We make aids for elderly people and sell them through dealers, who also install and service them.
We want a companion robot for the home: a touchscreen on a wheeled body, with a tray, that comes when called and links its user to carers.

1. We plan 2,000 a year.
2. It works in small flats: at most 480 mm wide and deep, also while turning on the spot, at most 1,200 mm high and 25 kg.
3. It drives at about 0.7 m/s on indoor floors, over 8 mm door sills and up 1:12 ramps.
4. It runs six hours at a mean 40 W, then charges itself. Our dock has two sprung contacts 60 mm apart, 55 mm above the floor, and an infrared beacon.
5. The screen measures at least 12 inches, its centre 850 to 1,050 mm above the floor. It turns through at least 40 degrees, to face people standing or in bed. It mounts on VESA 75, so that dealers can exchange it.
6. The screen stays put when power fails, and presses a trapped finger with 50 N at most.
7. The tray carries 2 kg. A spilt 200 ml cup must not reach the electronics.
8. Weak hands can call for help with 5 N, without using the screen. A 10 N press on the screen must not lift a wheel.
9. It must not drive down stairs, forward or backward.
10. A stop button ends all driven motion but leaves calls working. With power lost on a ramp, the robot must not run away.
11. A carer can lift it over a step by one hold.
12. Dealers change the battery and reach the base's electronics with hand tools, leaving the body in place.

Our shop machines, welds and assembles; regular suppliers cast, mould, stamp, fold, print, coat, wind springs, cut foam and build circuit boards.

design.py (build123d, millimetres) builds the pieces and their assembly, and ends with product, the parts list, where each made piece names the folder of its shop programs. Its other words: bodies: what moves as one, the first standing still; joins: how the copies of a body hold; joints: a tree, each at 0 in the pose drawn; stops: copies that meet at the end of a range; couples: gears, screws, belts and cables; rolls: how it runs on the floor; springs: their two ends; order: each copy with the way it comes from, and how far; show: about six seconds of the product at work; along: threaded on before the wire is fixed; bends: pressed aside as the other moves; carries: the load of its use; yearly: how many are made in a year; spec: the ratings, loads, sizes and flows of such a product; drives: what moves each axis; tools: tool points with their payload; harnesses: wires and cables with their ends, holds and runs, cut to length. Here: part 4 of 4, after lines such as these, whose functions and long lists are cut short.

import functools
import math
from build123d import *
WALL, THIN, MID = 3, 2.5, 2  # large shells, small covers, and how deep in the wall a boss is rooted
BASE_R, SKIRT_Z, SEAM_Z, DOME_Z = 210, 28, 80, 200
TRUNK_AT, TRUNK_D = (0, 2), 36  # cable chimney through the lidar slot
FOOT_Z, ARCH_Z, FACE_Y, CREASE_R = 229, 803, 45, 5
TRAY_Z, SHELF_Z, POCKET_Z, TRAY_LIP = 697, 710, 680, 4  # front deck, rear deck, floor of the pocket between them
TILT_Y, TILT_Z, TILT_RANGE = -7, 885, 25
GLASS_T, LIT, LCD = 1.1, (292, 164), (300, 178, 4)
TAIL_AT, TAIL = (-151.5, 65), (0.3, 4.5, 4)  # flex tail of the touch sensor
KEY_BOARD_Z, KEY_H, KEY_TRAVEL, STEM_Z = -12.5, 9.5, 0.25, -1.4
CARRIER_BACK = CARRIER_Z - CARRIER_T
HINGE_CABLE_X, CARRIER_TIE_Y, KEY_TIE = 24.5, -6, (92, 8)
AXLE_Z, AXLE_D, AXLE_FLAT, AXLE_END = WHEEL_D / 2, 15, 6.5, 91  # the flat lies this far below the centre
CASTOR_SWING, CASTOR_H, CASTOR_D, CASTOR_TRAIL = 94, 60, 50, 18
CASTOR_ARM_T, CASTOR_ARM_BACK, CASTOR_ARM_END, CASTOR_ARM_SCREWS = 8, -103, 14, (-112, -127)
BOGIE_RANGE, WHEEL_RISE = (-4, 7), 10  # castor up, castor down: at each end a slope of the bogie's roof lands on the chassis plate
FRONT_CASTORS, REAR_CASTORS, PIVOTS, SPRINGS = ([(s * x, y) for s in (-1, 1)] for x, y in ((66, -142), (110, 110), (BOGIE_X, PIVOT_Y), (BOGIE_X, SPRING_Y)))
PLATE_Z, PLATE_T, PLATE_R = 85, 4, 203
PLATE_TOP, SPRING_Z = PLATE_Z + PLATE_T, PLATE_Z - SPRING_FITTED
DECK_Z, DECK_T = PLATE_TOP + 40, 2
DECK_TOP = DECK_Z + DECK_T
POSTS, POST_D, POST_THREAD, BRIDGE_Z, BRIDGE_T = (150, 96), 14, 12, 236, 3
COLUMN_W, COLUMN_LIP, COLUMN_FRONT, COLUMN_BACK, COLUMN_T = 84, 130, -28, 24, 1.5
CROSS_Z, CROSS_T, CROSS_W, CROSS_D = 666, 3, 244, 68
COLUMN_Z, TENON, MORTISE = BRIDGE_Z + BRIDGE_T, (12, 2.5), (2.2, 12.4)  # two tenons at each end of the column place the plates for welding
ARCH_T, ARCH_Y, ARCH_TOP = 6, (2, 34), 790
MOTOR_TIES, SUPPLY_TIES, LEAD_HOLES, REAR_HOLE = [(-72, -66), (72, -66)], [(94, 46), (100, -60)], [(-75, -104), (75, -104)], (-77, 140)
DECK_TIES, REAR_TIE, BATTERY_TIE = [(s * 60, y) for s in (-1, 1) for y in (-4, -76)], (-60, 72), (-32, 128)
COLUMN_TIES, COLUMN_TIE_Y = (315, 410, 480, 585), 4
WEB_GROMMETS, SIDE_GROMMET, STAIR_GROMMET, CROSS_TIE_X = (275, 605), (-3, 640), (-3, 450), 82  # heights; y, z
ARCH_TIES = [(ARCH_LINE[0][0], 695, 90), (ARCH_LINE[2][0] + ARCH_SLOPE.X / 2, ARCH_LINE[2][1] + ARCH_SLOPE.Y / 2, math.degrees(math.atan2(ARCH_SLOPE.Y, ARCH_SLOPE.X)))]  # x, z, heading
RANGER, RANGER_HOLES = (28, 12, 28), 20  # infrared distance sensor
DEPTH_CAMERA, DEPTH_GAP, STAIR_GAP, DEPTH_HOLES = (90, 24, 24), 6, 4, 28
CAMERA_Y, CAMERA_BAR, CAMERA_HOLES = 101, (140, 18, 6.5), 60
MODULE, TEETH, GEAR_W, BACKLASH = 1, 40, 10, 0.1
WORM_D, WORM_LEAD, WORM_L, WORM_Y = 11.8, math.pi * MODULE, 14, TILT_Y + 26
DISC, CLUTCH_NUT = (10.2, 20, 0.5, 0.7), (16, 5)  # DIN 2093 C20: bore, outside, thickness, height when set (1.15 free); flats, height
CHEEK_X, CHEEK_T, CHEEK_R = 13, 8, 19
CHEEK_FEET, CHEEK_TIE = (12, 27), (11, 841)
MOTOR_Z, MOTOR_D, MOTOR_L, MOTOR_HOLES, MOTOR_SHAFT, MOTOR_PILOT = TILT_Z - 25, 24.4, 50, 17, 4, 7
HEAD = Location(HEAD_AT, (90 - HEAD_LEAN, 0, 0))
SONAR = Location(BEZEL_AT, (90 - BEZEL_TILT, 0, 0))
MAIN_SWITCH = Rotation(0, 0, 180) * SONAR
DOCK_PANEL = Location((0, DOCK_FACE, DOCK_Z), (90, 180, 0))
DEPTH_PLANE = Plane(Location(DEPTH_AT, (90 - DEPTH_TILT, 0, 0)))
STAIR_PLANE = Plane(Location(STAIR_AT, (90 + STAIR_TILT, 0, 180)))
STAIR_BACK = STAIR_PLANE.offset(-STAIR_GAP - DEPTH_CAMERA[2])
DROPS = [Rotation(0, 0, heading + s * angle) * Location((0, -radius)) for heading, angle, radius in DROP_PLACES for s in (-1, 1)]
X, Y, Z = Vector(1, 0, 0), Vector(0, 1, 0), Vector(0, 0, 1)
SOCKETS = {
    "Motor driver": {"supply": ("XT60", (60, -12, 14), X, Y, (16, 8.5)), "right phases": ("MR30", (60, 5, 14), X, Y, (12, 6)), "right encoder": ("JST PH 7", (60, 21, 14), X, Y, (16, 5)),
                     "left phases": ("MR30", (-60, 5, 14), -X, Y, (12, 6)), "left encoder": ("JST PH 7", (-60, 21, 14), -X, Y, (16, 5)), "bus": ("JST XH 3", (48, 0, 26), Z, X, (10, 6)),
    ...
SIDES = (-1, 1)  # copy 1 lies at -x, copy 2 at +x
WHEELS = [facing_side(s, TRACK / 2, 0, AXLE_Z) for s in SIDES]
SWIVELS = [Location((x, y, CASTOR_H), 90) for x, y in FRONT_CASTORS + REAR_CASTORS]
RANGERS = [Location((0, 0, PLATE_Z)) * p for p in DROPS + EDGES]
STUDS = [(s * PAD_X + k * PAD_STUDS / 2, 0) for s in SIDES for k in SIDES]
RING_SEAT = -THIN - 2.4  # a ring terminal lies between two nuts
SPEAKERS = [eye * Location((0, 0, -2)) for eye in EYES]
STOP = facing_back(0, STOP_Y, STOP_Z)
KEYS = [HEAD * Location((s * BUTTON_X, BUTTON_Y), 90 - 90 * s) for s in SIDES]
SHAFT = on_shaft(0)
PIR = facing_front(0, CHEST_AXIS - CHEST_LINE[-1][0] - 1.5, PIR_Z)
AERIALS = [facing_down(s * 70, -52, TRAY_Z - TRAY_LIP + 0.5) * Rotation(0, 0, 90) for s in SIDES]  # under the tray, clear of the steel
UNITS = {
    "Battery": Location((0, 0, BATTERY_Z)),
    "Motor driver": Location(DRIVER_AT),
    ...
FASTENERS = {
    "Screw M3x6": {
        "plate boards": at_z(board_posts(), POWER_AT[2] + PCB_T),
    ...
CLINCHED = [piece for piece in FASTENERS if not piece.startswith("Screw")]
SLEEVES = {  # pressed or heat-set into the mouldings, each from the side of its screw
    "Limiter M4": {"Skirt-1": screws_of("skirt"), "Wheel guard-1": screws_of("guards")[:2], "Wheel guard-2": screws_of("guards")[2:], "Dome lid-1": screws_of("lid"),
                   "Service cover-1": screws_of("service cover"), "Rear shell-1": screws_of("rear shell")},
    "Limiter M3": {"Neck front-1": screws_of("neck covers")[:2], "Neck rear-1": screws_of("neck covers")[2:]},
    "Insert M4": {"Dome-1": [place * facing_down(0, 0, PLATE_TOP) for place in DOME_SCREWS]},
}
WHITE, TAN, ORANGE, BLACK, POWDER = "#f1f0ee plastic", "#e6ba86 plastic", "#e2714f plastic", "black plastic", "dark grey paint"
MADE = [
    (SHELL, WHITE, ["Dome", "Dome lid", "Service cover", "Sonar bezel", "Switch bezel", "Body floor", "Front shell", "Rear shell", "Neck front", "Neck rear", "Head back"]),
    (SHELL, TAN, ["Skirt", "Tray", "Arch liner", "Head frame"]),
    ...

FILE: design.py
PITCH = {3: 0.5, 4: 0.7, 5: 0.8, 6: 1, 8: 1.25}


def thread(d, start, end, male=False):
    return {"male": male, "d": d, "pitch": PITCH.get(d, 1), "from": list(start), "to": list(end)}


def unit(name, material, finish, grams, *threads):
    return {"bought": name, "material": material, "finish": finish, "grams": grams} | ({"threads": list(threads)} if threads else {})


HUB_MOTOR = "brushless hub motor 5.5 inch, 24 V 100 W, 3 N m, with tyre, Hall sensors and 1024-line encoder"
CASTOR = "low swivel castor 50 mm, 60 high, rubber wheel, M8 stem, 40 kg"
GEARMOTOR = "gear motor 25 mm, 12 V 0.5 A, 25:1, 170 rpm, 0.1 N m"
STOP_BUTTON = "emergency stop mushroom switch 16 mm, latching, 1 NC, 3 A"
KEY = "tactile switch, SMD, 9.5 tall, 2.6 N"
BOUGHT = {
    "Hub stator": unit(HUB_MOTOR, "steel", "steel", 1150),
    "Hub rotor": unit(HUB_MOTOR, "aluminium", "aluminium", 700),
    "Tyre": unit(HUB_MOTOR, "rubber", "black rubber", 250),
    "Castor head": unit(CASTOR, "zinc steel", "zinc steel", 34, thread(8, (0, 0, 0), (0, 0, 15), male=True)),
    "Castor fork": unit(CASTOR, "zinc steel", "zinc steel", 57),
    "Castor wheel": unit(CASTOR, "rubber", "grey", 32),
    "Battery": unit("LiFePO4 battery pack 25.6 V 12 Ah, with protection board (BMS), thermistor and thermal fuse", "plastic", "#2b5fa8 plastic", 2500),
    "Motor driver": unit("dual hub motor driver 24 V, 2 x 10 A, CAN, with separate logic supply and an enable input that shorts the phases when low", "aluminium", "black paint", 320),
    "Navigation computer": unit("single-board computer 100 x 68, Linux, 12 V 8 W, with heat sink", "FR4", "#1d4d3a plastic", 110),
    "Interaction computer": unit("single-board computer 100 x 68, Android, 12 V 8 W, with heat sink, radio and 2 x 5 W amplifier", "FR4", "#1d4d3a plastic", 110),
    "Lidar": unit("2D lidar 12 m, 5 V 2 W", "plastic", BLACK, 170),
    "Depth camera": unit("depth camera, USB, 5 V 2 W", "aluminium", BLACK, 75, *[thread(3, (s * DEPTH_HOLES / 2, 0, 0), (s * DEPTH_HOLES / 2, 0, 6)) for s in SIDES]),
    "Range sensor": unit("infrared distance sensor 5 V 30 mA", "plastic", BLACK, 8, *[thread(3, (s * RANGER_HOLES / 2, 0, 0), (s * RANGER_HOLES / 2, 0, -7)) for s in SIDES]),
    "Edge sensor": unit("infrared obstacle sensor, fan beam, open-collector output, 5 V 30 mA", "plastic", BLACK, 8, *[thread(3, (s * RANGER_HOLES / 2, 0, 0), (s * RANGER_HOLES / 2, 0, -7)) for s in SIDES]),
    "Sonar": unit("ultrasonic range module 40 kHz, 5 V 15 mA", "aluminium", "#34322f paint", 9),
    "Dock receiver": unit("infrared docking receiver 38 kHz, 5 V", "ABS", BLACK, 5),
    "Presence sensor": unit("PIR presence sensor 13 mm, 3.3 V, with leads", "ABS", "#d2d1cd plastic", 2),
    "Aerial": unit("self-adhesive Wi-Fi aerial, with coax lead", "FR4", BLACK, 1),
    "Loudspeaker": unit("loudspeaker 52 mm, 4 ohm 5 W", "steel", "black paint", 105),
    "Main switch": unit("round rocker switch, hole 23, on-off, 16 A 250 V", "pa6", BLACK, 7),
    "Emergency stop body": unit(STOP_BUTTON, "pa6", "yellow plastic", 10, thread(16, (0, 0, -9.5), (0, 0, -0.5), male=True)),
    "Emergency stop head": unit(STOP_BUTTON, "pa6", "red plastic", 6),
    "Emergency stop nut": unit(STOP_BUTTON, "pa6", "grey plastic", 1.5, thread(16, (0, 0, -WALL - 4), (0, 0, -WALL))),
    "Tilt motor": unit(GEARMOTOR, "steel", "steel", 88, *[thread(3, (s * MOTOR_HOLES / 2, 0, 0), (s * MOTOR_HOLES / 2, 0, -5)) for s in SIDES]),
    "Tilt motor shaft": unit(GEARMOTOR, "steel", "steel", 2),
    "Angle magnet": unit("ring magnet 20 x 10 x 3, magnetised across, neodymium N42", "neodymium", "nickel", 5.3),
    "Touch glass": unit("touch cover glass 1.1 mm, cut to shape, capacitive, with its controller on the flex tail", "glass", "#b2b4be paint", 38),
    "LCD panel": unit("LCD panel 13.3 inch 1920 x 1080, eDP, 5 W", "glass", "#eef7fb paint", 410),
    "Display board": unit("USB-C display controller with hub for touch, keys and camera, 12 V 2 W", "FR4", "#1d4d3a plastic", 35),
    "Camera bar": unit("USB camera bar: colour camera between two near-infrared lamps, 5 V 1 W", "aluminium", BLACK, 25, *[thread(3, (s * CAMERA_HOLES / 2, 0, 0), (s * CAMERA_HOLES / 2, 0, CAMERA_BAR[2])) for s in SIDES]),
    "Key switch": unit(KEY, "pa6", BLACK, 0.25),
    "Key plunger": unit(KEY, "pom", "grey plastic", 0.1),
    "Deck pillar": unit("brass standoff M4 x 40, tapped through", "brass", "brass", 11, thread(4, (0, 0, 0), (0, 0, 40))),
    "Limiter M4": unit("knurled compression limiter 4.5 x 6 x 3, brass", "brass", "brass", 0.3),
    "Limiter M3": unit("knurled compression limiter 3.3 x 4.5 x 2, brass", "brass", "brass", 0.12),
    "Bogie buffer": unit("parabolic rubber buffer 20 x 17, M6 stud, 50 Shore A, 8 N at 1 mm and 75 N at 4.5 mm", "rubber", "black rubber", 9, thread(6, (0, 0, 0), (0, 0, -CASTOR_ARM_T), male=True)),
    "Plate grommet": unit("rubber grommet for a 25 mm hole, 25 x 19, 4 mm panel", "rubber", "black rubber", 2.4),
    "Column grommet": unit("rubber grommet for an 18 mm hole, 18 x 14, 1.5 mm panel", "rubber", "black rubber", 1.6) | {"flexible": True},
    "Clutch spring": unit("disc spring DIN 2093 C, 20 x 10.2 x 0.5, 254 N", "spring steel 51CrV4", "blackened steel", 0.91) | {"flexible": True},
    "Clutch nut": unit("thin hexagon nut M10x1, 16 across flats, 5 high, brass", "brass", "brass", 6, thread(10, (0, 0, 0), (0, 0, CLUTCH_NUT[1]))),  # not magnetic
    "Wave washer": unit("wave spring washer for bearing 625, 15.6 x 12.8 x 0.2, 20 N", "spring steel", "steel", 0.098) | {"flexible": True},
    "Hub pin": unit("slotted spring pin ISO 8752 4 x 30, heavy duty, 11.24 kN", "spring steel", "blackened steel", 1.8),
    "Arm pin": unit("slotted spring pin ISO 8752 3 x 20, heavy duty, 6.32 kN", "spring steel", "blackened steel", 0.7),
    "Locating pin": unit("slotted spring pin ISO 8752 3 x 10, heavy duty, 6.32 kN", "spring steel", "blackened steel", 0.35),
    "Bogie bush": unit("flanged plain bush 8 x 10 x 10, flange 15, plastic", "filled pa6 with solid lubricant", "dark grey plastic", 0.55),
    "Stop pin": unit("hardened dowel pin 4 m6 x 10, steel, ISO 8734", "hardened steel, 60 HRC", "steel", 1),
    "Thrust washer": unit("thrust washer 4.3 x 9 x 1, sintered bronze", "bronze", "bronze", 0.4),
}
STANDARD = {
    "Bogie pin": "ISO2338 8x45", "Centring screw": "ISO4762 M5x8", "Dowel": "ISO2338 3x12", "Contact stud": "STUD M3x10", "Contact nut": "ISO4032 M3", "Board washer": "NYLON M3", "Set screw": "ISO4026 M3x4", "Insert M4": "INSERT M4x8",
    "Tilt bearing inner": "BEARING 688", "Tilt bearing outer": "BEARING 688", "Worm bearing inner": "BEARING 685", "Worm bearing outer": "BEARING 685",
    "Clinch nut M3": "CLINCH M3", "Clinch nut M4": "CLINCH M4", "Clinch nut M5": "CLINCH M5", "Standoff M3x10": "STANDOFF M3x10", "Standoff M3x8": "STANDOFF M3x8", "Standoff M3x6": "STANDOFF M3x6",
} | {piece: piece.replace("Screw M", "ISO7380 M").replace("Screw", "TAPPING") for piece in FASTENERS if piece not in CLINCHED}


# ================================================================ Joins and order of assembly
def each(piece, *numbers):
    return [f"{piece}-{n}" for n in numbers or (1, 2)]


def numbered(job):
    """Name and place of the fasteners that do a job."""
    return [(f"{piece}-{n}", place) for piece, jobs in (FASTENERS | SLEEVES).items()
            for n, (name, place) in enumerate(((name, place) for name, places in jobs.items() for place in places), 1) if name == job]


def put(names, way=None, travel=60):
    return {"put": [names] if isinstance(names, str) else names} | ({"from": [round(v, 4) for v in way], "travel": travel} if way else {})


def fasten(job):
    """One step for each direction in which a job's fasteners go in."""
    ways = {}
    for name, place in numbered(job):
        ways.setdefault(tuple(round(v, 4) + 0 for v in place.z_axis.direction), []).append(name)
    return [put(names, way, 45 if job.endswith(("axle", "tray", "arch")) else 15) for way, names in ways.items()]


def sleeved(copy):
    """A moulding with its limiters or inserts."""
    return [put(copy), *fasten(copy)]


def group(name, steps, way, travel):
    """Built aside, then brought in."""
    return [{"group": name, "steps": steps}, put("@" + name, way, travel)]


OUT = HEAD.z_axis.direction
bearing = lambda name, n: [f"{name} bearing inner-{n}", f"{name} bearing outer-{n}"]
castor = lambda n: [f"Castor {part}-{n}" for part in ("head", "fork", "wheel")]

JOINS = [
    *[[name, sheet, "press"] for sheet in dict.fromkeys(job for piece in CLINCHED for job in FASTENERS[piece]) for name, _ in numbered(sheet)],
    *[[name, moulding, "press"] for jobs in SLEEVES.values() for moulding in jobs for name, _ in numbered(moulding)],
    *[[f"Contact stud-{n}", f"Charge contact-{(n + 1) // 2}", "press"] for n in (1, 2, 3, 4)],
    *[[name, "Chassis plate-1", "snap"] for name in each("Plate grommet", 1, 2, 3)],
    *[[name, "Column-1", "snap"] for name in each("Column grommet", 1, 2, 3, 4, 5)],
    ["Main switch-1", "Switch bezel-1", "snap"],
    *[[f"Key switch-{n}", f"Key board-{n}", "solder"] for n in (1, 2)],
    *[[name, base, "glue"] for base, names in {
        "Skirt-1": ["Dock panel-1"], "Dock panel-1": ["Dock receiver-1"], "Dome-1": ["Sonar bezel-1"], "Service cover-1": ["Switch bezel-1"], "Sonar bezel-1": ["Sonar-1"],
        "Battery cradle-1": each("Foam pad"), "Battery strap-1": ["Foam pad-3"], "Screen carrier-1": each("Foam pad", 4, 5), "Dome lid-1": ["Lidar gasket-1"],
        "Front shell-1": [*each("Depth window"), "Presence sensor-1", *each("Microphone gasket", 1, 2, 3, 4)], "Tray-1": ["Arch liner-1", *each("Aerial")],
        "Worm wheel-1": each("Clutch lining"), "Tilt shaft-1": ["Magnet sleeve-1"], "Magnet sleeve-1": ["Angle magnet-1"],
        "Head frame-1": ["Touch glass-1", "Camera window-1"], "Camera window-1": ["Camera glass-1"], "Touch glass-1": ["LCD panel-1", *each("Head lens")]}.items() for name in names],
    ["Worm bearing inner-1", "Worm-1", "glue"], ["Worm bearing outer-1", "Worm bridge-1", "glue"],  # retaining compound
    *[[name, "Tilt shaft-1", "press"] for name in ["Hub pin-1", *each("Arm pin"), *each("Tilt bearing inner")]],  # the outer rings slide into their H7 seats
    ["Stop pin-1", "Clutch hub-1", "press"],
    *[[f"Dowel-{n}", "Left cheek-1" if n < 5 else "Right cheek-1", "press"] for n in range(1, 9)],
    *[[f"Bogie pin-{n}", f"Bogie yoke-{n}", "press"] for n in (1, 2)],
    *[[f"Bogie bush-{n}", f"Bogie-{(n + 1) // 2}", "press"] for n in (1, 2, 3, 4)],
    *[[f"Locating pin-{n}", f"Bogie yoke-{(n + 1) // 2}" if n < 5 else "Arch frame-1", "press"] for n in range(1, 7)],
    ["Column-1", "Bridge plate-1", "weld"], ["Column-1", "Crossplate-1", "weld"],  # MIG, 1.5 fillets
]


def bogie_unit(n, hand):
    """Built upside down on the bench: motor, cap, arm, screws and castor all come from one side."""
    return group(f"{hand} bogie", [
        put(f"Bogie-{n}"), put(f"Bogie bush-{2 * n - 1}", -X), put(f"Bogie bush-{2 * n}", X), put(f"Bogie yoke-{n}", -Z), put(f"Bogie pin-{n}", X),
        put([f"Hub stator-{n}", f"Hub rotor-{n}", f"Tyre-{n}"], -Z, 100), put(f"Axle cap-{n}", -Z), *fasten(f"{hand} axle"),
        *group(f"{hand} castor arm", [put(f"Castor arm-{n}"), put(f"Bogie buffer-{n}", Z)], -Z, 60), *fasten(f"{hand} castor arm"), put(castor(n), -Z)], -Z, 100)


RUNNING_GEAR = [
    put("Chassis plate-1"), *fasten("Chassis plate-1"), put(each("Plate grommet", 1, 2, 3), Z),
    put(each("Bridge post", 1, 2, 3, 4), Z), *fasten("posts"), put(each("Deck pillar", 1, 2, 3, 4, 5, 6), Z), *fasten("deck pillars"),
    put(each("Centring screw"), -Z, 15), put(each("Bogie spring"), -Z, 30),
    *bogie_unit(1, "left"), *bogie_unit(2, "right"), put(each("Locating pin", 1, 2, 3, 4), Z, 15), *fasten("yokes"),  # a bench clamp holds each yoke against its spring until it is screwed
    put(each("Castor spacer"), -Z), *fasten("spacers"), put(castor(3), -Z), put(castor(4), -Z),
    *[step for n in (1, 2) for step in group(f"guard {n}", sleeved(f"Wheel guard-{n}"), Z, 80)], *fasten("guards"),
]
BASE = [
    put(each("Range sensor", *range(1, len(DROPS) + 1)) + each("Edge sensor"), -Z), *fasten("range sensors"),
    *group("strap", [put("Battery strap-1"), put("Foam pad-3", -Z)], Z, 60), *fasten("strap"),
    put("Motor driver-1", Z), *fasten("driver"), put(each("Brake board"), Z), put("Power board-1", Z), *fasten("plate boards"),
    *group("battery", [put("Battery cradle-1"), put(each("Foam pad"), Z), put("Battery-1", Z, 80)], -Z, 130), *fasten("cradle"),
    *group("deck", [put("Deck-1"), *fasten("Deck-1"), put(["Control board-1", "Navigation computer-1"], Z), *fasten("deck boards")], Z, 130), *fasten("deck"),
    *group("lidar", [put("Lidar bracket-1"), *fasten("Lidar bracket-1"), put("Lidar-1", Z), *fasten("lidar")], -Y, 60), *fasten("lidar bracket"),
    *group("skirt", [*sleeved("Skirt-1"), *group("dock panel", [
        put("Dock panel-1"), put("Dock receiver-1", -Y),
        *[step for n in (1, 2) for step in group(f"contact {n}", [put(f"Charge contact-{n}"), put(each("Contact stud", 2 * n - 1, 2 * n), Y)], Y, 20)],
        put(each("Contact nut", 1, 2, 3, 4), -Y, 20), put(each("Contact nut", 5, 6), -Y, 20)], Y, 40)], -Z, 110), *fasten("skirt"),
    put("Battery hatch-1", -Z), *fasten("hatch"),
    *group("lid", sleeved("Dome lid-1"), Z, 120), *fasten("lid"), put("Lidar gasket-1", Z, 30),
]
TILT_UNIT = [
    put("Left cheek-1"), put(each("Board washer"), X), put("Angle board-1", X), *fasten("angle board"),
    *group("shaft", [put("Tilt shaft-1"), *group("hub", [put("Clutch hub-1"), put("Stop pin-1", X)], X, 60), put("Hub pin-1", -Z),
                     *group("wheel", [put("Worm wheel-1"), put("Clutch lining-1", -X), put("Clutch lining-2", X)], -X, 60),
                     *[put(f"Clutch {piece}", -X) for piece in ("washer-1", "spring-1", "spring-2", "washer-2", "nut-1")],  # the nut is set on a torque gauge
                     *group("magnet", [put("Magnet sleeve-1"), put("Angle magnet-1", -X)], -X, 60), put(bearing("Tilt", 1), -X), put(bearing("Tilt", 2), X)], X, 60),
    *group("worm", [put("Motor mount-1"), put(["Tilt motor-1", "Tilt motor shaft-1"], -Z), *fasten("tilt motor"), put("Thrust washer-1", Z), put("Worm-1", Z), put("Set screw-1", Y, 15),
                    put(bearing("Worm", 1), Z, 20), put("Worm bridge-1", Z, 20)], Y, 50), put(each("Dowel", 1, 2, 3, 4), -X, 15), *fasten("left cheek"),
    put("Wave washer-1", X), put("Right cheek-1", X, 50), put(each("Dowel", 5, 6, 7, 8), X, 15), *fasten("right cheek"),
    put("Head arm-1", -X, 20), put("Head arm-2", X, 20), put(each("Arm pin"), Y, 30),
    *group("arch", [put("Arch frame-1"), *fasten("Arch frame-1")], -Z, 60), *fasten("neck"),
]
HEAD_UNIT = [
    put("Head frame-1"), put("Camera window-1", OUT), put("Camera glass-1", OUT), put("Touch glass-1", OUT), put(each("Head lens"), OUT), put(each("Call button"), -OUT), put("LCD panel-1", -OUT),
    *[step for n in (1, 2) for step in group(f"key {n}", [put(f"Key board-{n}"), put([f"Key switch-{n}", f"Key plunger-{n}"], OUT)], -OUT, 30)], *fasten("key boards"),
    *group("carrier", [put("Screen carrier-1"), *fasten("Screen carrier-1"), put(each("Foam pad", 4, 5), OUT), put("Camera bar-1", OUT), put("Display board-1", -OUT), *fasten("carrier boards")], -OUT, 40),
    *fasten("carrier"),
]
BODY = [
    *group("column", [put("Column-1"), *fasten("Column-1"), put("Bridge plate-1", -Z), *group("crossplate", [put("Crossplate-1"), *fasten("Crossplate-1")], Z, 60),  # welded, then coated
                      put("Body floor-1", -Z), *fasten("body floor"), put(each("Column grommet"), -Y), put(each("Column grommet", 3, 5), -X), put("Column grommet-4", X),
                      put(["Body board-1", "Interaction computer-1"], Y), *fasten("column boards"),
                      *group("depth camera", [put("Camera bracket-1"), put("Depth camera-1", DEPTH_PLANE.z_dir), *fasten("depth camera")], -Y, 30),
                      *group("stair camera", [put("Stair camera bracket-1"), put("Depth camera-2", STAIR_PLANE.z_dir), *fasten("stair camera")], -Y, 30), *fasten("camera brackets")], Z, 40), *fasten("bridge"),
    *group("neck", TILT_UNIT, Z, 60), put(each("Locating pin", 5, 6), -Z, 50), *fasten("arch"),
    *group("neck front", sleeved("Neck front-1"), -Y, 60), *group("neck rear", sleeved("Neck rear-1"), Y, 60), *fasten("neck covers"),
    *group("tray", [put("Tray-1"), put("Arch liner-1", Z), put(each("Aerial"), -Z)], -Y, 200), *fasten("tray"),
    *group("front", [put("Front shell-1"), put([*each("Depth window"), "Presence sensor-1"], -Y), put(each("Eye insert"), Y), put(each("Loudspeaker"), Y), *fasten("speakers"),
                     put(each("Microphone gasket", 1, 2, 3, 4), Y), put("Microphone board-1", Y), *fasten("microphones")], -Y, 160), *fasten("front shell"),
    *group("rear", [*sleeved("Rear shell-1"), put(["Emergency stop body-1", "Emergency stop head-1"], Y), put("Emergency stop nut-1", -Y)], Y, 160), *fasten("seam"), *fasten("rear shell"),
    *group("head", HEAD_UNIT, OUT, 60), *fasten("head"), put("Head back-1", Y, 130), *fasten("head back"),
    {"group": "dome", "steps": [*sleeved("Dome-1"), *group("sonar", [put("Sonar bezel-1"), put("Sonar-1", -SONAR.z_axis.direction)], SONAR.z_axis.direction, 50)]},
    put("@dome") | {"path": [[0, 0, 238], [0, -400, 0]]}, *fasten("dome"),  # it goes on last, as it comes off for service
    {"group": "cover", "steps": [*sleeved("Service cover-1"), *[put(f"{piece}-1", MAIN_SWITCH.z_axis.direction) for piece in ("Switch bezel", "Main switch")]]},
    put("@cover") | {"path": [[0, 0, 10], [0, 80, 0]]}, *fasten("service cover"),
]


# ================================================================ Wiring
# Sockets of the made boards: JST series, and the nets from pin 1 on.
POWER_LINK, BODY_LINK, CAN, TWELVE = "+5V GND DRIVE_ON PRECHARGE STOP_OK VDRIVE VDOCK SCL GND SDA", "+12V GND STOP_OUT STOP_IN", "CANH CANL GND", "+12V GND"
MIC_LINK, DRIVER_LINK, BRAKE_LINK = "+3V3 GND PDM_CLK PDM_A PDM_B PRESENCE", "+24V_LOGIC GND STOP_IN GND", "STOP_IN COIL"
PINS = {
    "Power board": {"J4": ("VH", "DOCK GND"), "J5": ("VH", BODY_LINK), "J6": ("VH", "+12V_NAV GND -"), "J7": ("XH", POWER_LINK), "J8": ("XH", f"{DRIVER_LINK} {BRAKE_LINK}"),
                    "J9": ("PH", BRAKE_LINK)},
    "Brake board": {"J1": ("VH", "U V W"), "J2": ("VH", "U_IN V_IN W -"), "J3": ("PH", BRAKE_LINK)},
    "Control board": {"J1": ("XH", POWER_LINK), "J2": ("PH", "RANGE1 GND +5V RANGE5 GND +5V EDGE1 GND +5V +5V TRIG ECHO GND"), "J3": ("PH", f"RANGE2 GND +5V RANGE6 GND +5V EDGE2 GND +5V {CAN}"),
                      "J4": ("PH", "RANGE4 GND +5V RANGE8 GND +5V BEACON GND +5V"), "J5": ("PH", "RANGE3 GND +5V RANGE7 GND +5V"), "J6": ("XH", CAN), "J7": ("GH", "TX RX GND")},
    "Body board": {"J1": ("VH", BODY_LINK), "J2": ("XH", CAN), "J3": ("VH", TWELVE), "J4": ("PH", "TILT_A TILT_B +12V_HEAD GND +3V3 GND ANGLE"), "J5": ("XH", "STOP_OUT STOP_IN")},
    "Microphone board": {"J1": ("GH", MIC_LINK), "J2": ("SH", "+3V3 GND PRESENCE")},
    "Angle board": {"J1": ("SH", "+3V3 GND ANGLE")},
    "Key board": {"J1": ("SH", "KEY GND")},
}
SIGNAL_COLOURS = ("yellow", "blue", "green", "white", "orange", "violet", "grey", "brown")
EITHER_WAY, UNDER_PLATE = "wired pin to pin: it works either way round", "the only such plug under the chassis plate"
ENCODER = "+5V GND HALL_U HALL_V HALL_W ENC_A ENC_B"


def listed(vector):
    return [round(v, 3) + 0 for v in vector]


def end(copy, by, place, at, out, row=X, **more):
    """A wire end, given in the frame of the unit that it is on."""
    point = lambda p: (place * Location(tuple(p))).position
    return {"on": copy, "by": by, "at": listed(point(at)), "out": listed(point(out) - place.position), "row": listed(point(row) - place.position)} | more


def plug(unit, socket, **more):
    return end(f"{unit}-1", SOCKETS[unit][socket][0], UNITS[unit], *SOCKETS[unit][socket][1:4], **more)


def ranger(n):
    by, *socket, _ = SOCKETS["Range sensor"]["plug"]
    return end(f"Range sensor-{n}" if n <= len(DROPS) else f"Edge sensor-{n - len(DROPS)}", by, RANGERS[n - 1], *socket, keyed="each branch reaches its own sensor only")


def header(board, ref, n=1):
    return {"board": f"{board} board-{n}", "ref": ref}


def tie(copy, at, along):
    return {"tie": copy, "at": listed(at), "along": listed(along)}


def column_tie(side, level, r):
    return tie("Column-1", (side * (COLUMN_W / 2 - COLUMN_T - r), COLUMN_TIE_Y, COLUMN_TIES[level]), Z)


def on_head(x, y, z):
    return listed((HEAD * Location((x, y, z))).position)

def neck_ties(side, r):
    """Up one leg of the arch, across the foot of the neck, and up its other side to the head."""
    legs = {f"arch{k}": tie("Arch frame-1", (side * x, ARCH_Y[0] - r, z), Vector(side, 0).rotate(Axis.Y, -side * heading)) for k, (x, z, heading) in enumerate(ARCH_TIES, 1)}
    return legs | {"cross": tie("Crossplate-1", (side * CROSS_TIE_X, SIDE_GROMMET[0], CROSS_Z - r), X),
                   "cheek": tie("Left cheek-1" if side > 0 else "Right cheek-1", (-side * (CHEEK_X + CHEEK_T + r), *CHEEK_TIE), Z),
                   "head": tie("Screen carrier-1", on_head(-side * HINGE_CABLE_X, CARRIER_TIE_Y, CARRIER_BACK - r), HEAD.y_axis.direction)}


def colour(net, pin):
    return "black" if net == "GND" else "red" if net[0] == "+" or net in ("BAT", "DRIVE", "DOCK") else SIGNAL_COLOURS[pin % len(SIGNAL_COLOURS)]


def wires(nets, start, to, size="AWG26", amps=0.05, first=1):
    """Pin to pin, from pin first of one end to pin 1 onward of the other."""
    return [[net, f"{start}.{first + k}", f"{to}.{k + 1}", f"{size} {colour(net, k)}", amps] for k, net in enumerate(nets.split())]


def cable(kind, d, nets, start, to, amps=0.05):
    return {"kind": kind, "d": d, "from": start, "to": to, "cores": [[net, str(k + 1), str(k + 1), colour(net, k), amps] for k, net in enumerate(nets.split())]}


def harness(name, after, ends, runs, wires=(), cables=(), **holds):
    return {"name": name, "after": after, "ends": ends, "holds": holds, "runs": runs, "wires": list(wires), "cables": list(cables)}


def covered(cover, *via):
    return {"via": list(via), "cover": cover}


def motor_lead(n, side, hand):
    (x, y), (hole_x, hole_y) = MOTOR_TIES[n - 1], LEAD_HOLES[n - 1]
    ends = {"motor": end(f"Hub stator-{n}", "lead", Location(), (side * AXLE_END, 0, AXLE_Z), X * -side, Y, pitch=1.2),
            "phases": header("Brake", "J1", n), "encoder": plug("Motor driver", f"{hand} encoder")}
    return harness(f"Motor lead, {hand}", "Power board-1", ends,
                   [covered("sleeve", "motor", 90, [x - 2 * side, -26, AXLE_Z - 4], "tie", 70, [hole_x, hole_y, PLATE_Z], "fork"), ["fork", (42, 55)[n - 1], "phases"], ["fork", 30, "encoder"]],
                   wires("U V W", "motor", "phases", "AWG18 silicone", 5) + wires(ENCODER, "motor", "encoder", first=4),
                   tie=tie("Chassis plate-1", (x, y, PLATE_Z - 3.6), Y), fork={"at": [hole_x + 6 * side, hole_y, 108], "along": [side, 0, 2]})


def phase_link(n, side, hand):
    return harness(f"Phase link, {hand}", "Power board-1", {"brake": header("Brake", "J2", n), "driver": plug("Motor driver", f"{hand} phases")},
                   [["brake", 65, "driver"]], wires("U_IN V_IN W", "brake", "driver", "AWG18 silicone", 5))


def supply_ties(side, r):
    return {f"tie{k}": tie("Deck-1", (side * x, y, DECK_Z - r), Y) | {"after": "@deck"} for k, (x, y) in enumerate(SUPPLY_TIES, 1)}


def front_sensors(n, side, hand, ref, third, nets, length):
    ties = {name: tie("Deck-1", (*at, DECK_TOP + 2.4), Y) for name, at in zip(("tie1", "tie2"), DECK_TIES[2 * n - 2:])}
    return harness(f"Front sensors, {hand}", "@deck", {"board": header("Control", ref), "drop": ranger(n), "side": ranger(n + 4), "edge": ranger(n + len(DROPS)), "third": third},
                   [["board", 65, "tie1"], covered("tape", "tie1", 75, "tie2", 45, "fork"), ["fork", 110, "drop"], ["fork", 115, "side"], ["fork", 85, "edge"], covered("twisted", "fork", length, "third")],
                   wires(f"RANGE{n} GND +5V", "board", "drop") + wires(f"RANGE{n + 4} GND +5V", "board", "side", first=4) + wires(f"EDGE{n} GND +5V", "board", "edge", first=7)
                   + wires(nets, "board", "third", first=10),
                   fork={"at": [side * 66, -118, DECK_TOP], "along": [0, 1, 0]}, **ties)


def key_lead(n, side, hand):
    return harness(f"Key lead, {hand}", "@carrier", {"key": header("Key", "J1", n), "display": plug("Display board", f"{hand} key", keyed="both keys do the same")},
                   [["display", 85, "tie", 75, "key"]], wires("KEY GND", "key", "display", "AWG28"), tie=tie("Screen carrier-1", on_head(side * KEY_TIE[0], KEY_TIE[1], CARRIER_BACK - 1), X))


def aerial_lead(n, side, hand):
    ends = {"aerial": end(f"Aerial-{n}", "lead", Location(AERIALS[n - 1].position), (0, 0, -1), -Z), "radio": plug("Interaction computer", f"{hand} aerial", exit=[0, 0, 1], keyed="either aerial serves")}
    return harness(f"Aerial lead, {hand}", "@tray", ends, [["aerial", 65, "tape", 145, [side * 40, -44, 610], [side * 4, COLUMN_FRONT, WEB_GROMMETS[1] + 2], "radio"]],
                   cables=[{"kind": "coax 1.13", "d": 1.13, "from": "aerial", "to": "radio"}],
                   tape={"by": "tape", "on": "Crossplate-1", "at": [side * 70, -CROSS_D / 2 - 0.7, CROSS_Z - 30], "along": [0, 0, 1]})


# Rails:  25.6 V from the battery, fuse 15 A, shunt, main switch, relay K1 -> Drive supply -> motor driver, 8 A
#         (hub motors: Phase links, brake boards, Motor leads; commands: CAN in Front sensors, right).
#         25.6 V 0.5 A, past the relay -> Drive supply -> the motor driver's logic.
#         12 V 4 A -> Trunk -> body board, 3 A at most: tilt motor on its DRV8871 and display (Neck harness, fused 2 A), interaction computer (Computer supply).
#         12 V 2 A -> Trunk -> navigation computer, which feeds the lidar (Lidar lead) and the stair camera (Trunk).   5 V 1 A -> Control link -> control board and the base's sensors.
#         29.2 V 3 A from the dock (Charge lead), through a diode and a 5 A fuse.
# Inputs: Hall sensors and encoders -> motor driver.   Drop, edge, sonar and dock sensors -> control board.   Tilt angle -> body board.
#         Battery current and voltage, dock voltage (Control link) -> control board, which counts the charge.
#         Other cameras, microphones, presence sensor, touch (Touch tail) and call keys -> interaction computer.
# Stairs: the stair camera sees the floor from 0.25 to 1.2 m ahead, and the robot stops from 0.7 m/s in 0.2 m. Over floor that it has not seen,
#         and backward, the robot keeps to 0.25 m/s, and the eight drop sensors, which ring all six wheels, stop it in 30 mm.
#         After each turn, reversal or lift it creeps its first 100 mm at 0.025 m/s, until the castors trail.
# Stop:   the button's closed contact feeds the coils of K1 and both brake relays, the motor driver's enable and the tilt bridge's supply switch
#         (Trunk, Stop lead, Drive supply, Brake lead). Pressed, it cuts all three drives.
#         K1 closes only once a resistor has charged the driver, and the control board checks at each stop that it has opened.
# Brake:  with the stop pressed, the main switch off, a fuse blown or the battery cut out, the brake relays drop and short the motors' phases.
#         The robot then stops from 0.7 m/s in 0.15 m, and creeps down a 1:12 ramp at 0.1 m/s. There are no friction brakes and no fans.
HANDED = ((1, -1, "left"), (2, 1, "right"))  # as seen from the front
upper_grommet = lambda x, dz: [x, COLUMN_FRONT, WEB_GROMMETS[1] + dz]
rear_grommet = lambda dx, dy: [REAR_HOLE[0] + dx, REAR_HOLE[1] + dy, PLATE_Z]
HARNESSES = [
    *[motor_lead(*hand) for hand in HANDED],
    *[phase_link(*hand) for hand in HANDED],
    harness("Drive supply", "Power board-1",
            {"board": header("Power", "J3"), "driver": plug("Motor driver", "supply"), "enable": header("Power", "J8"), "logic": plug("Motor driver", "logic"), "brake": header("Brake", "J3", 2)},
            [["board", 85, [60, 142, 142], "rear"], ["enable", 40, "rear"], covered("tape", "rear", 66, "tie1", 110, "tie2", 58, [100, -90, 122], "front"),
             ["front", 70, "driver"], ["front", 85, "logic"], ["front", 35, "brake"]],
            wires("GND DRIVE", "board", "driver", "AWG16 silicone", 8) + wires(DRIVER_LINK, "enable", "logic", amps=0.1) + wires(BRAKE_LINK, "enable", "brake", first=5),
            rear={"at": [82, 108, 118], "along": [0, 1, 0]}, front={"at": [100, -116, 132], "along": [0, 1, 0]}, **supply_ties(1, 3.8)),
    harness("Brake lead", "Power board-1", {"board": header("Power", "J9"), "brake": header("Brake", "J3")},
            [covered("twisted", "board", 115, "tie1", 110, "tie2", 85, "brake")], wires(BRAKE_LINK, "board", "brake"), **supply_ties(-1, 1.4)),
    harness("Switch lead", "Power board-1", {"board": header("Power", "J2"), "switch": end("Main switch-1", "spade 6.3", MAIN_SWITCH, (0, 0, -21), -Z, pitch=7)},
            [["board", 145, [20, 146, 160], [4, 132, 130], "switch"]], [["FUSED", "board.1", "switch.1", "AWG16 silicone red", 10], ["+24V", "board.2", "switch.2", "AWG16 silicone orange", 10]]),
    harness("Battery lead", "@battery", {"pack": plug("Battery", "output", keyed=UNDER_PLATE), "board": header("Power", "J1")},
            [["pack", 75, [-6, 118, 66], "tie", 175, [-62, 134, 72], rear_grommet(3, -2), [-70, 144, 136], [-52, 158, 150], "board"]], wires("GND BAT", "pack", "board", "AWG14 silicone", 10),
            tie=tie("Chassis plate-1", (*BATTERY_TIE, PLATE_Z - 3.4), X)),
    harness("Control link", "@deck", {"power": header("Power", "J7"), "control": header("Control", "J1")}, [["power", 80, "control"]], wires(POWER_LINK, "power", "control", amps=0.3)),
    harness("Serial link", "@deck", {"control": header("Control", "J7"), "computer": plug("Navigation computer", "serial", keyed=EITHER_WAY)}, [["control", 55, "computer"]], wires("TX>RX RX>TX GND", "control", "computer")),
    harness("Lidar lead", "@lidar", {"lidar": plug("Lidar", "serial"), "computer": plug("Navigation computer", "lidar", keyed=EITHER_WAY)}, [["lidar", 35, "computer"]], wires("+5V GND TX>RX RX>TX", "lidar", "computer", amps=0.4)),
    front_sensors(*HANDED[0], "J2", plug("Sonar", "plug"), "+5V TRIG ECHO GND", 130),
    front_sensors(*HANDED[1], "J3", plug("Motor driver", "bus"), CAN, 40),
    harness("Rear sensors, right", "@deck", {"board": header("Control", "J5"), "drop": ranger(3), "flank": ranger(7)},
            [covered("tape", "board", 110, [62, 108, 158], "fork"), ["fork", 50, "drop"], ["fork", 115, "flank"]],
            wires("RANGE3 GND +5V", "board", "drop") + wires("RANGE7 GND +5V", "board", "flank", first=4), fork={"at": [92, 138, 122], "along": [0, 0, 1]}),
    harness("Rear sensors, left", "@deck", {"board": header("Control", "J4"), "drop": ranger(4), "flank": ranger(8), "beacon": plug("Dock receiver", "plug", keyed=UNDER_PLATE)},
            [covered("tape", "board", 110, [-50, 104, 160], "fork"), ["fork", 50, "drop"], ["fork", 115, "flank"], ["fork", 110, rear_grommet(-6, 1), [-68, 146, 66], "tape", 90, [6, 148, 62], "beacon"]],
            wires("RANGE4 GND +5V", "board", "drop") + wires("RANGE8 GND +5V", "board", "flank", first=4) + wires("BEACON GND +5V", "board", "beacon", first=7),
            fork={"at": [-86, 138, 122], "along": [0, 0, 1]},
            tape={"by": "tape", "on": "Chassis plate-1", "at": [-32, 144, PLATE_Z - 1.5], "along": [1, 0, 0]}),
    harness("Charge lead", "Contact nut-4",
            {"board": header("Power", "J4") | {"after": "@skirt"}} | {name: end(f"Contact stud-{n}", "ring M3", DOCK_PANEL, (*STUDS[n - 1], RING_SEAT), Y, -Z) for name, n in (("plus", 2), ("minus", 3))},
            [["board", 110, rear_grommet(1, 6), "fork"], ["fork", 80, [10, 176, 78], "plus"], ["fork", 48, "minus"]],
            wires("DOCK", "board", "plus", "AWG20", 3) + wires("GND", "board", "minus", "AWG20", 3, first=2), fork={"at": [-34, 158, 72], "along": [1, 0.5, 0]}),
    harness("Trunk", "@deck",
            {"power": header("Power", "J5"), "feed": header("Power", "J6"), "nav": plug("Navigation computer", "supply"), "can": header("Control", "J6"), "net": plug("Navigation computer", "net"),
             "body": header("Body", "J1") | {"after": "@column"}, "bus": header("Body", "J2") | {"after": "@column"}, "app": plug("Interaction computer", "net", after="@column"),
             "usb": plug("Navigation computer", "stair"), "camera": end("Depth camera-2", "JST GH 5", STAIR_BACK.location, *SOCKETS["Depth camera"]["usb"][1:4], after="@column")},
            [["power", 75, [-56, 100, 134], "deck"], ["feed", 75, "deck"], ["deck", 95, [-54, 22, 140], "nav"], ["deck", 125, [-46, 36, 166], "fork"], covered("twisted", "can", 60, "fork"), ["net", 52, "fork"], ["usb", 49, "fork"],
             covered("braid", "fork", 135, [*TRUNK_AT, BRIDGE_Z], "column1"), ["column1", 70, "body"], covered("twisted", "column1", 90, "bus"), ["column1", 100, "column2", 95, "app"],
             ["column2", 135, [-COLUMN_W / 2, *STAIR_GROMMET], [-68, -30, 485], "camera"]],
            wires(TWELVE, "power", "body", "AWG18", 3) + wires(BODY_LINK, "power", "body", "AWG22")[2:] + wires("+12V_NAV GND", "feed", "nav", "AWG22", 1.1) + wires(CAN, "can", "bus"),
            [cable("2x2x0.14 twisted pair cable", 3.4, "ETH_1P ETH_1N ETH_2P ETH_2N", "net", "app"), cable("5x0.08 screened cable", 3, "STAIR_5V STAIR_D- STAIR_D+ GND SCREEN", "usb", "camera", 0.4)],
            deck=tie("Deck-1", (*REAR_TIE, DECK_TOP + 2.8), Y), fork={"at": [*TRUNK_AT, DOME_Z - 6], "along": [0, 0, 1]},
            column1=column_tie(-1, 0, 4.3) | {"after": "@column"}, column2=column_tie(-1, 1, 3.3) | {"after": "@column"}),
    harness("Computer supply", "@column", {"board": header("Body", "J3"), "computer": plug("Interaction computer", "supply")}, [["board", 50, "computer"]], wires(TWELVE, "board", "computer", "AWG20", 1.8)),
    harness("Depth lead", "@column", {"camera": plug("Depth camera", "usb", after="Depth camera-1"), "computer": plug("Interaction computer", "depth")},
            [["camera", 90, [76, -56, 264], "tape", 150, [0, -54, 256], [0, COLUMN_FRONT, WEB_GROMMETS[0]], "column1", 100, "column2", 90, "computer"]],
            cables=[cable("5x0.08 screened cable", 3, "+5V D- D+ GND SCREEN", "camera", "computer", 0.4)], column1=column_tie(1, 0, 1.8), column2=column_tie(1, 1, 1.8),
            tape={"by": "tape", "on": "Bridge plate-1", "at": [40, -53, COLUMN_Z + 1.7], "along": [1, 0, 0]}),
    harness("Stop lead", "@column", {"board": header("Body", "J5"), "button": end("Emergency stop body-1", "spade 2.8", STOP, (0, 0, -31), -Z, pitch=8)},
            [covered("twisted", "board", 90, "column1", 110, "column2", 110, [24, 8, 640], "button")], wires("STOP_OUT STOP_IN", "board", "button", "AWG22"),
            column1=column_tie(1, 2, 1.8), column2=column_tie(1, 3, 1.8)),
    harness("Neck harness", "@neck",
            {"board": header("Body", "J4"), "motor": end("Tilt motor-1", "solder", Location((0, WORM_Y, MOTOR_Z)), (0, 0, -MOTOR_L), -Z, pitch=12),
             "angle": header("Angle", "J1"), "display": plug("Display board", "supply", after="@head")},
            [["board", 75, "column1"], covered("tape", "column1", 110, "column2", 125, [-COLUMN_W / 2, *SIDE_GROMMET], "cross", 80, [-128, -3, 662], "arch1", 100, [-128, -2, 724], "arch2", 72, [-50, -2, ARCH_TOP + 1], "fork"),
             ["fork", 42, "motor"], ["fork", 50, "angle"], covered("sleeve", "fork", 90, [8, -5, 802], [HINGE_CABLE_X, -1, 816], "cheek", 115, [HINGE_CABLE_X, 8, TILT_Z], [HINGE_CABLE_X, -20, TILT_Z + 17], "head"), ["head", 45, "display"]],
            wires("TILT_A TILT_B", "board", "motor", "AWG24 silicone", 0.5) + wires("+12V_HEAD GND", "board", "display", "AWG24 silicone", 0.7, 3) + wires("+3V3 GND ANGLE", "board", "angle", "AWG28", first=5),
            column1=column_tie(-1, 2, 2.4), column2=column_tie(-1, 3, 2.4), fork={"at": [-22, -3, ARCH_TOP], "along": [1, 0, 0]}, **neck_ties(-1, 2.4)),
    harness("Video cable", "@neck", {"computer": plug("Interaction computer", "head"), "display": plug("Display board", "video", after="@head")},
            [["computer", 140, [COLUMN_W / 2, *SIDE_GROMMET], "cross", 80, [128, -3, 662], "arch1", 100, [128, -2, 724], "arch2", 150, [50, -2, ARCH_TOP + 1], [22, -6, ARCH_TOP], [-HINGE_CABLE_X, 1, 816], "cheek",
              115, [-HINGE_CABLE_X, 8, TILT_Z], [-HINGE_CABLE_X, -20, TILT_Z + 17], "head", 27.5, "display"]],
            cables=[{"kind": "USB-C cable, high-flex micro-coax", "d": 3, "from": "computer", "to": "display", "amps": 0.5}], **neck_ties(1, 1.8)),
    *[aerial_lead(*hand) for hand in HANDED],
    harness("Presence lead", "Microphone board-1", {"sensor": end("Presence sensor-1", "lead", PIR, (0, 0, -16), -Z, pitch=1), "board": header("Microphone", "J2")},
            [covered("twisted", "sensor", 65, "board")], wires("+3V3 GND PRESENCE", "board", "sensor", "AWG28")),
    harness("Microphone lead", "Microphone board-1", {"board": header("Microphone", "J1"), "computer": plug("Interaction computer", "microphones", after="@front")},
            [covered("tape", "board", 150, upper_grommet(-2, -3), "computer")], wires(MIC_LINK, "board", "computer", "AWG28")),
    harness("Loudspeaker lead", "Microphone board-1",
            {"computer": plug("Interaction computer", "speakers", after="@front")} | {hand: end(f"Loudspeaker-{n}", "solder", SPEAKERS[n - 1], (0, -25, -15), -Y, pitch=6) for n, _, hand in HANDED},
            [covered("twisted", "computer", 90, upper_grommet(1, 2), "fork"), ["fork", 45, "left"], ["fork", 45, "right"]],
            wires("LEFT_P LEFT_N", "computer", "left", "AWG24", 1) + wires("RIGHT_P RIGHT_N", "computer", "right", "AWG24", 1, 3), fork={"at": [0, -46, WEB_GROMMETS[1] + 2], "along": [0, 1, 0]}),
    harness("Panel cable", "@carrier", {"display": plug("Display board", "panel"), "panel": plug("LCD panel", "panel")}, [["display", 40, "panel"]],
            cables=[{"kind": "FFC 30-way 0.5 pitch", "from": "display", "to": "panel", "amps": 0.4}]),
    harness("Touch tail", "@carrier", {"glass": end("Touch glass-1", "lead", HEAD, (*TAIL_AT, -GLASS_T - TAIL[2]), -Z, Y), "display": plug("Display board", "touch")}, [["glass", 120, "display"]],
            cables=[{"kind": "FFC 8-way 0.5 pitch", "from": "glass", "to": "display", "amps": 0.1}]),
    harness("Camera lead", "@carrier", {"display": plug("Display board", "camera"), "camera": plug("Camera bar", "usb")}, [covered("twisted", "display", 25, "camera")], wires("+5V D- D+ GND", "display", "camera", "AWG28", 0.2)),
    *[key_lead(*hand) for hand in HANDED],
]

# ================================================================ Product
def hinge(name, parent, at, axis, **more):
    return {"name": name, "type": "hinge", "on": parent, "moves": name, "at": list(at), "axis": list(axis)} | more


def slide(name, parent, at, axis, travel):
    return hinge(name, parent, at, axis, type="slide", range=[0, travel])


HANDS = [(n, hand) for n, _, hand in HANDED]
CASTOR_PARENTS = ("left bogie", "right bogie", "base", "base")
product = {
    "name": "Care companion robot",
    "yearly": 2000,
    "pieces": {name: {"folder": name.lower().replace(" ", "_"), "material": material, "finish": finish} for material, finish, names in MADE for name in names}
    | BOUGHT | {name: {"bought": standard} for name, standard in STANDARD.items()},
    "bodies": {
        "base": ["Chassis plate-1"],
        **{f"{hand} wheel": [f"Hub rotor-{n}", f"Tyre-{n}"] for n, hand in HANDS},
        **{f"{hand} bogie": [*[f"{piece}-{n}" for piece in ("Bogie", "Axle cap", "Hub stator", "Castor arm", "Bogie buffer", "Castor head")], *each("Bogie bush", 2 * n - 1, 2 * n),
                             *[name for job in ("axle", "castor arm") for name, _ in numbered(f"{hand} {job}")]] for n, hand in HANDS},
        **{f"swivel {n}": [f"Castor fork-{n}"] for n in (1, 2, 3, 4)},
        **{f"castor {n}": [f"Castor wheel-{n}"] for n in (1, 2, 3, 4)},
        "worm": ["Worm-1", "Tilt motor shaft-1", "Set screw-1", "Worm bearing inner-1"],
        "head": [
            "Worm wheel-1", *each("Clutch lining"),
            *[f"{piece}-1" for piece in ("Tilt shaft", "Clutch hub", "Hub pin", "Stop pin", "Clutch nut", "Magnet sleeve", "Angle magnet")], *each("Clutch washer"), *each("Clutch spring"),
            *[f"{piece}-1" for piece in ("Screen carrier", "Display board", "Camera bar", "Head frame", "Touch glass", "LCD panel", "Camera window", "Camera glass", "Head back")],
            *[name for piece in ("Tilt bearing inner", "Head arm", "Arm pin", "Head lens", "Key board", "Key switch") for name in each(piece)], *each("Foam pad", 4, 5),
            *[name for job in ("Screen carrier-1", "carrier boards", "head", "key boards", "carrier", "head back") for name, _ in numbered(job)]],
        **{f"{hand} call button": [f"Call button-{n}", f"Key plunger-{n}"] for n, hand in HANDS},
        "stop button": ["Emergency stop head-1"],
    },
    "joins": JOINS,
    "joints": [
        *[hinge(f"{hand} bogie", "base", (*PIVOTS[n - 1], AXLE_Z), X, range=list(BOGIE_RANGE), holds_by="load") for n, hand in HANDS],  # an uneven floor moves them
        *[hinge(f"{hand} wheel", f"{hand} bogie", WHEELS[n - 1].position, X) for n, hand in HANDS],
        *[hinge(f"swivel {n}", parent, place.position, Z) for n, (parent, place) in enumerate(zip(CASTOR_PARENTS, SWIVELS), 1)],
        *[hinge(f"castor {n}", f"swivel {n}", (x, y + CASTOR_TRAIL, CASTOR_D / 2), X) for n, (x, y) in enumerate(FRONT_CASTORS + REAR_CASTORS, 1)],
        hinge("tilt", "base", SHAFT.position, X, moves="head", range=[-TILT_RANGE, TILT_RANGE]),
        hinge("worm", "base", (0, WORM_Y, TILT_Z), Z),
        *[slide(f"{hand} call button", "head", KEYS[n - 1].position, -OUT, KEY_TRAVEL) for n, hand in HANDS],
        slide("stop button", "base", STOP.position, -Y, 4),
    ],
    "stops": [{"joint": f"{hand} bogie", "at": at, "between": [f"Bogie-{n}", "Chassis plate-1"]} for n, hand in HANDS for at in BOGIE_RANGE],
    "springs": [{"copy": f"Bogie spring-{n}", "from": [f"{hand} bogie", [*SPRINGS[n - 1], SPRING_Z]], "to": ["base", [*SPRINGS[n - 1], PLATE_Z]]} for n, hand in HANDS],
    "bends": [[f"Bogie buffer-{n}", "Chassis plate-1"] for n, _ in HANDS],
    "couples": [{"follows": "worm", "drive": "tilt", "ratio": -TEETH, "between": ["Worm-1", "Worm wheel-1"]}],
    "drives": [
        *[{"joint": f"{hand} wheel", "by": [f"Hub stator-{n}", f"Hub rotor-{n}"], "rated": 3, "peak": 6, "speed": 570} for n, hand in HANDS],  # 0.7 m/s
        {"joint": "tilt", "by": ["Tilt motor-1", "Tilt motor shaft-1"], "rated": 1.5, "peak": 1.6, "speed": 25},  # 0.1 N m x 40 x 0.4, at the bridge's current limit: 25 N at the head's rim
    ],
    "tools": [{"on": "Tray-1", "at": [0, -FACE_Y, TRAY_Z], "payload_kg": 2}],
    "rolls": {"along": [0, -1, 0], "wheels": [[f"{hand} wheel", f"Tyre-{n}"] for n, hand in HANDS] + [[f"castor {n}", f"Castor wheel-{n}"] for n in (1, 2, 3, 4)]},
    "carries": [{"on": ["Tray-1"], "newtons": 20}],
    "harnesses": HARNESSES,
    "order": RUNNING_GEAR + BASE + BODY,
    "show": [
        {"move": {"roll": 500}, "seconds": 1.5},
        {"move": {"tilt": -TILT_RANGE}, "seconds": 1},
        {"move": {"tilt": TILT_RANGE}, "seconds": 2},
        {"move": {"right call button": KEY_TRAVEL}, "seconds": 0.2},
        {"move": {"right call button": 0}, "seconds": 0.2},
        {"move": {"tilt": 0, "roll": 0}, "seconds": 1.5},
    ],
    "spec": {"size": [2 * BASE_R, 2 * BASE_R, 1060], "grams": 23100, "volts": 25.6, "watts": 40, "run_hours": 6, "mates": [["Screen carrier-1", "VESA 75"]]},  # the mass is an estimate
}
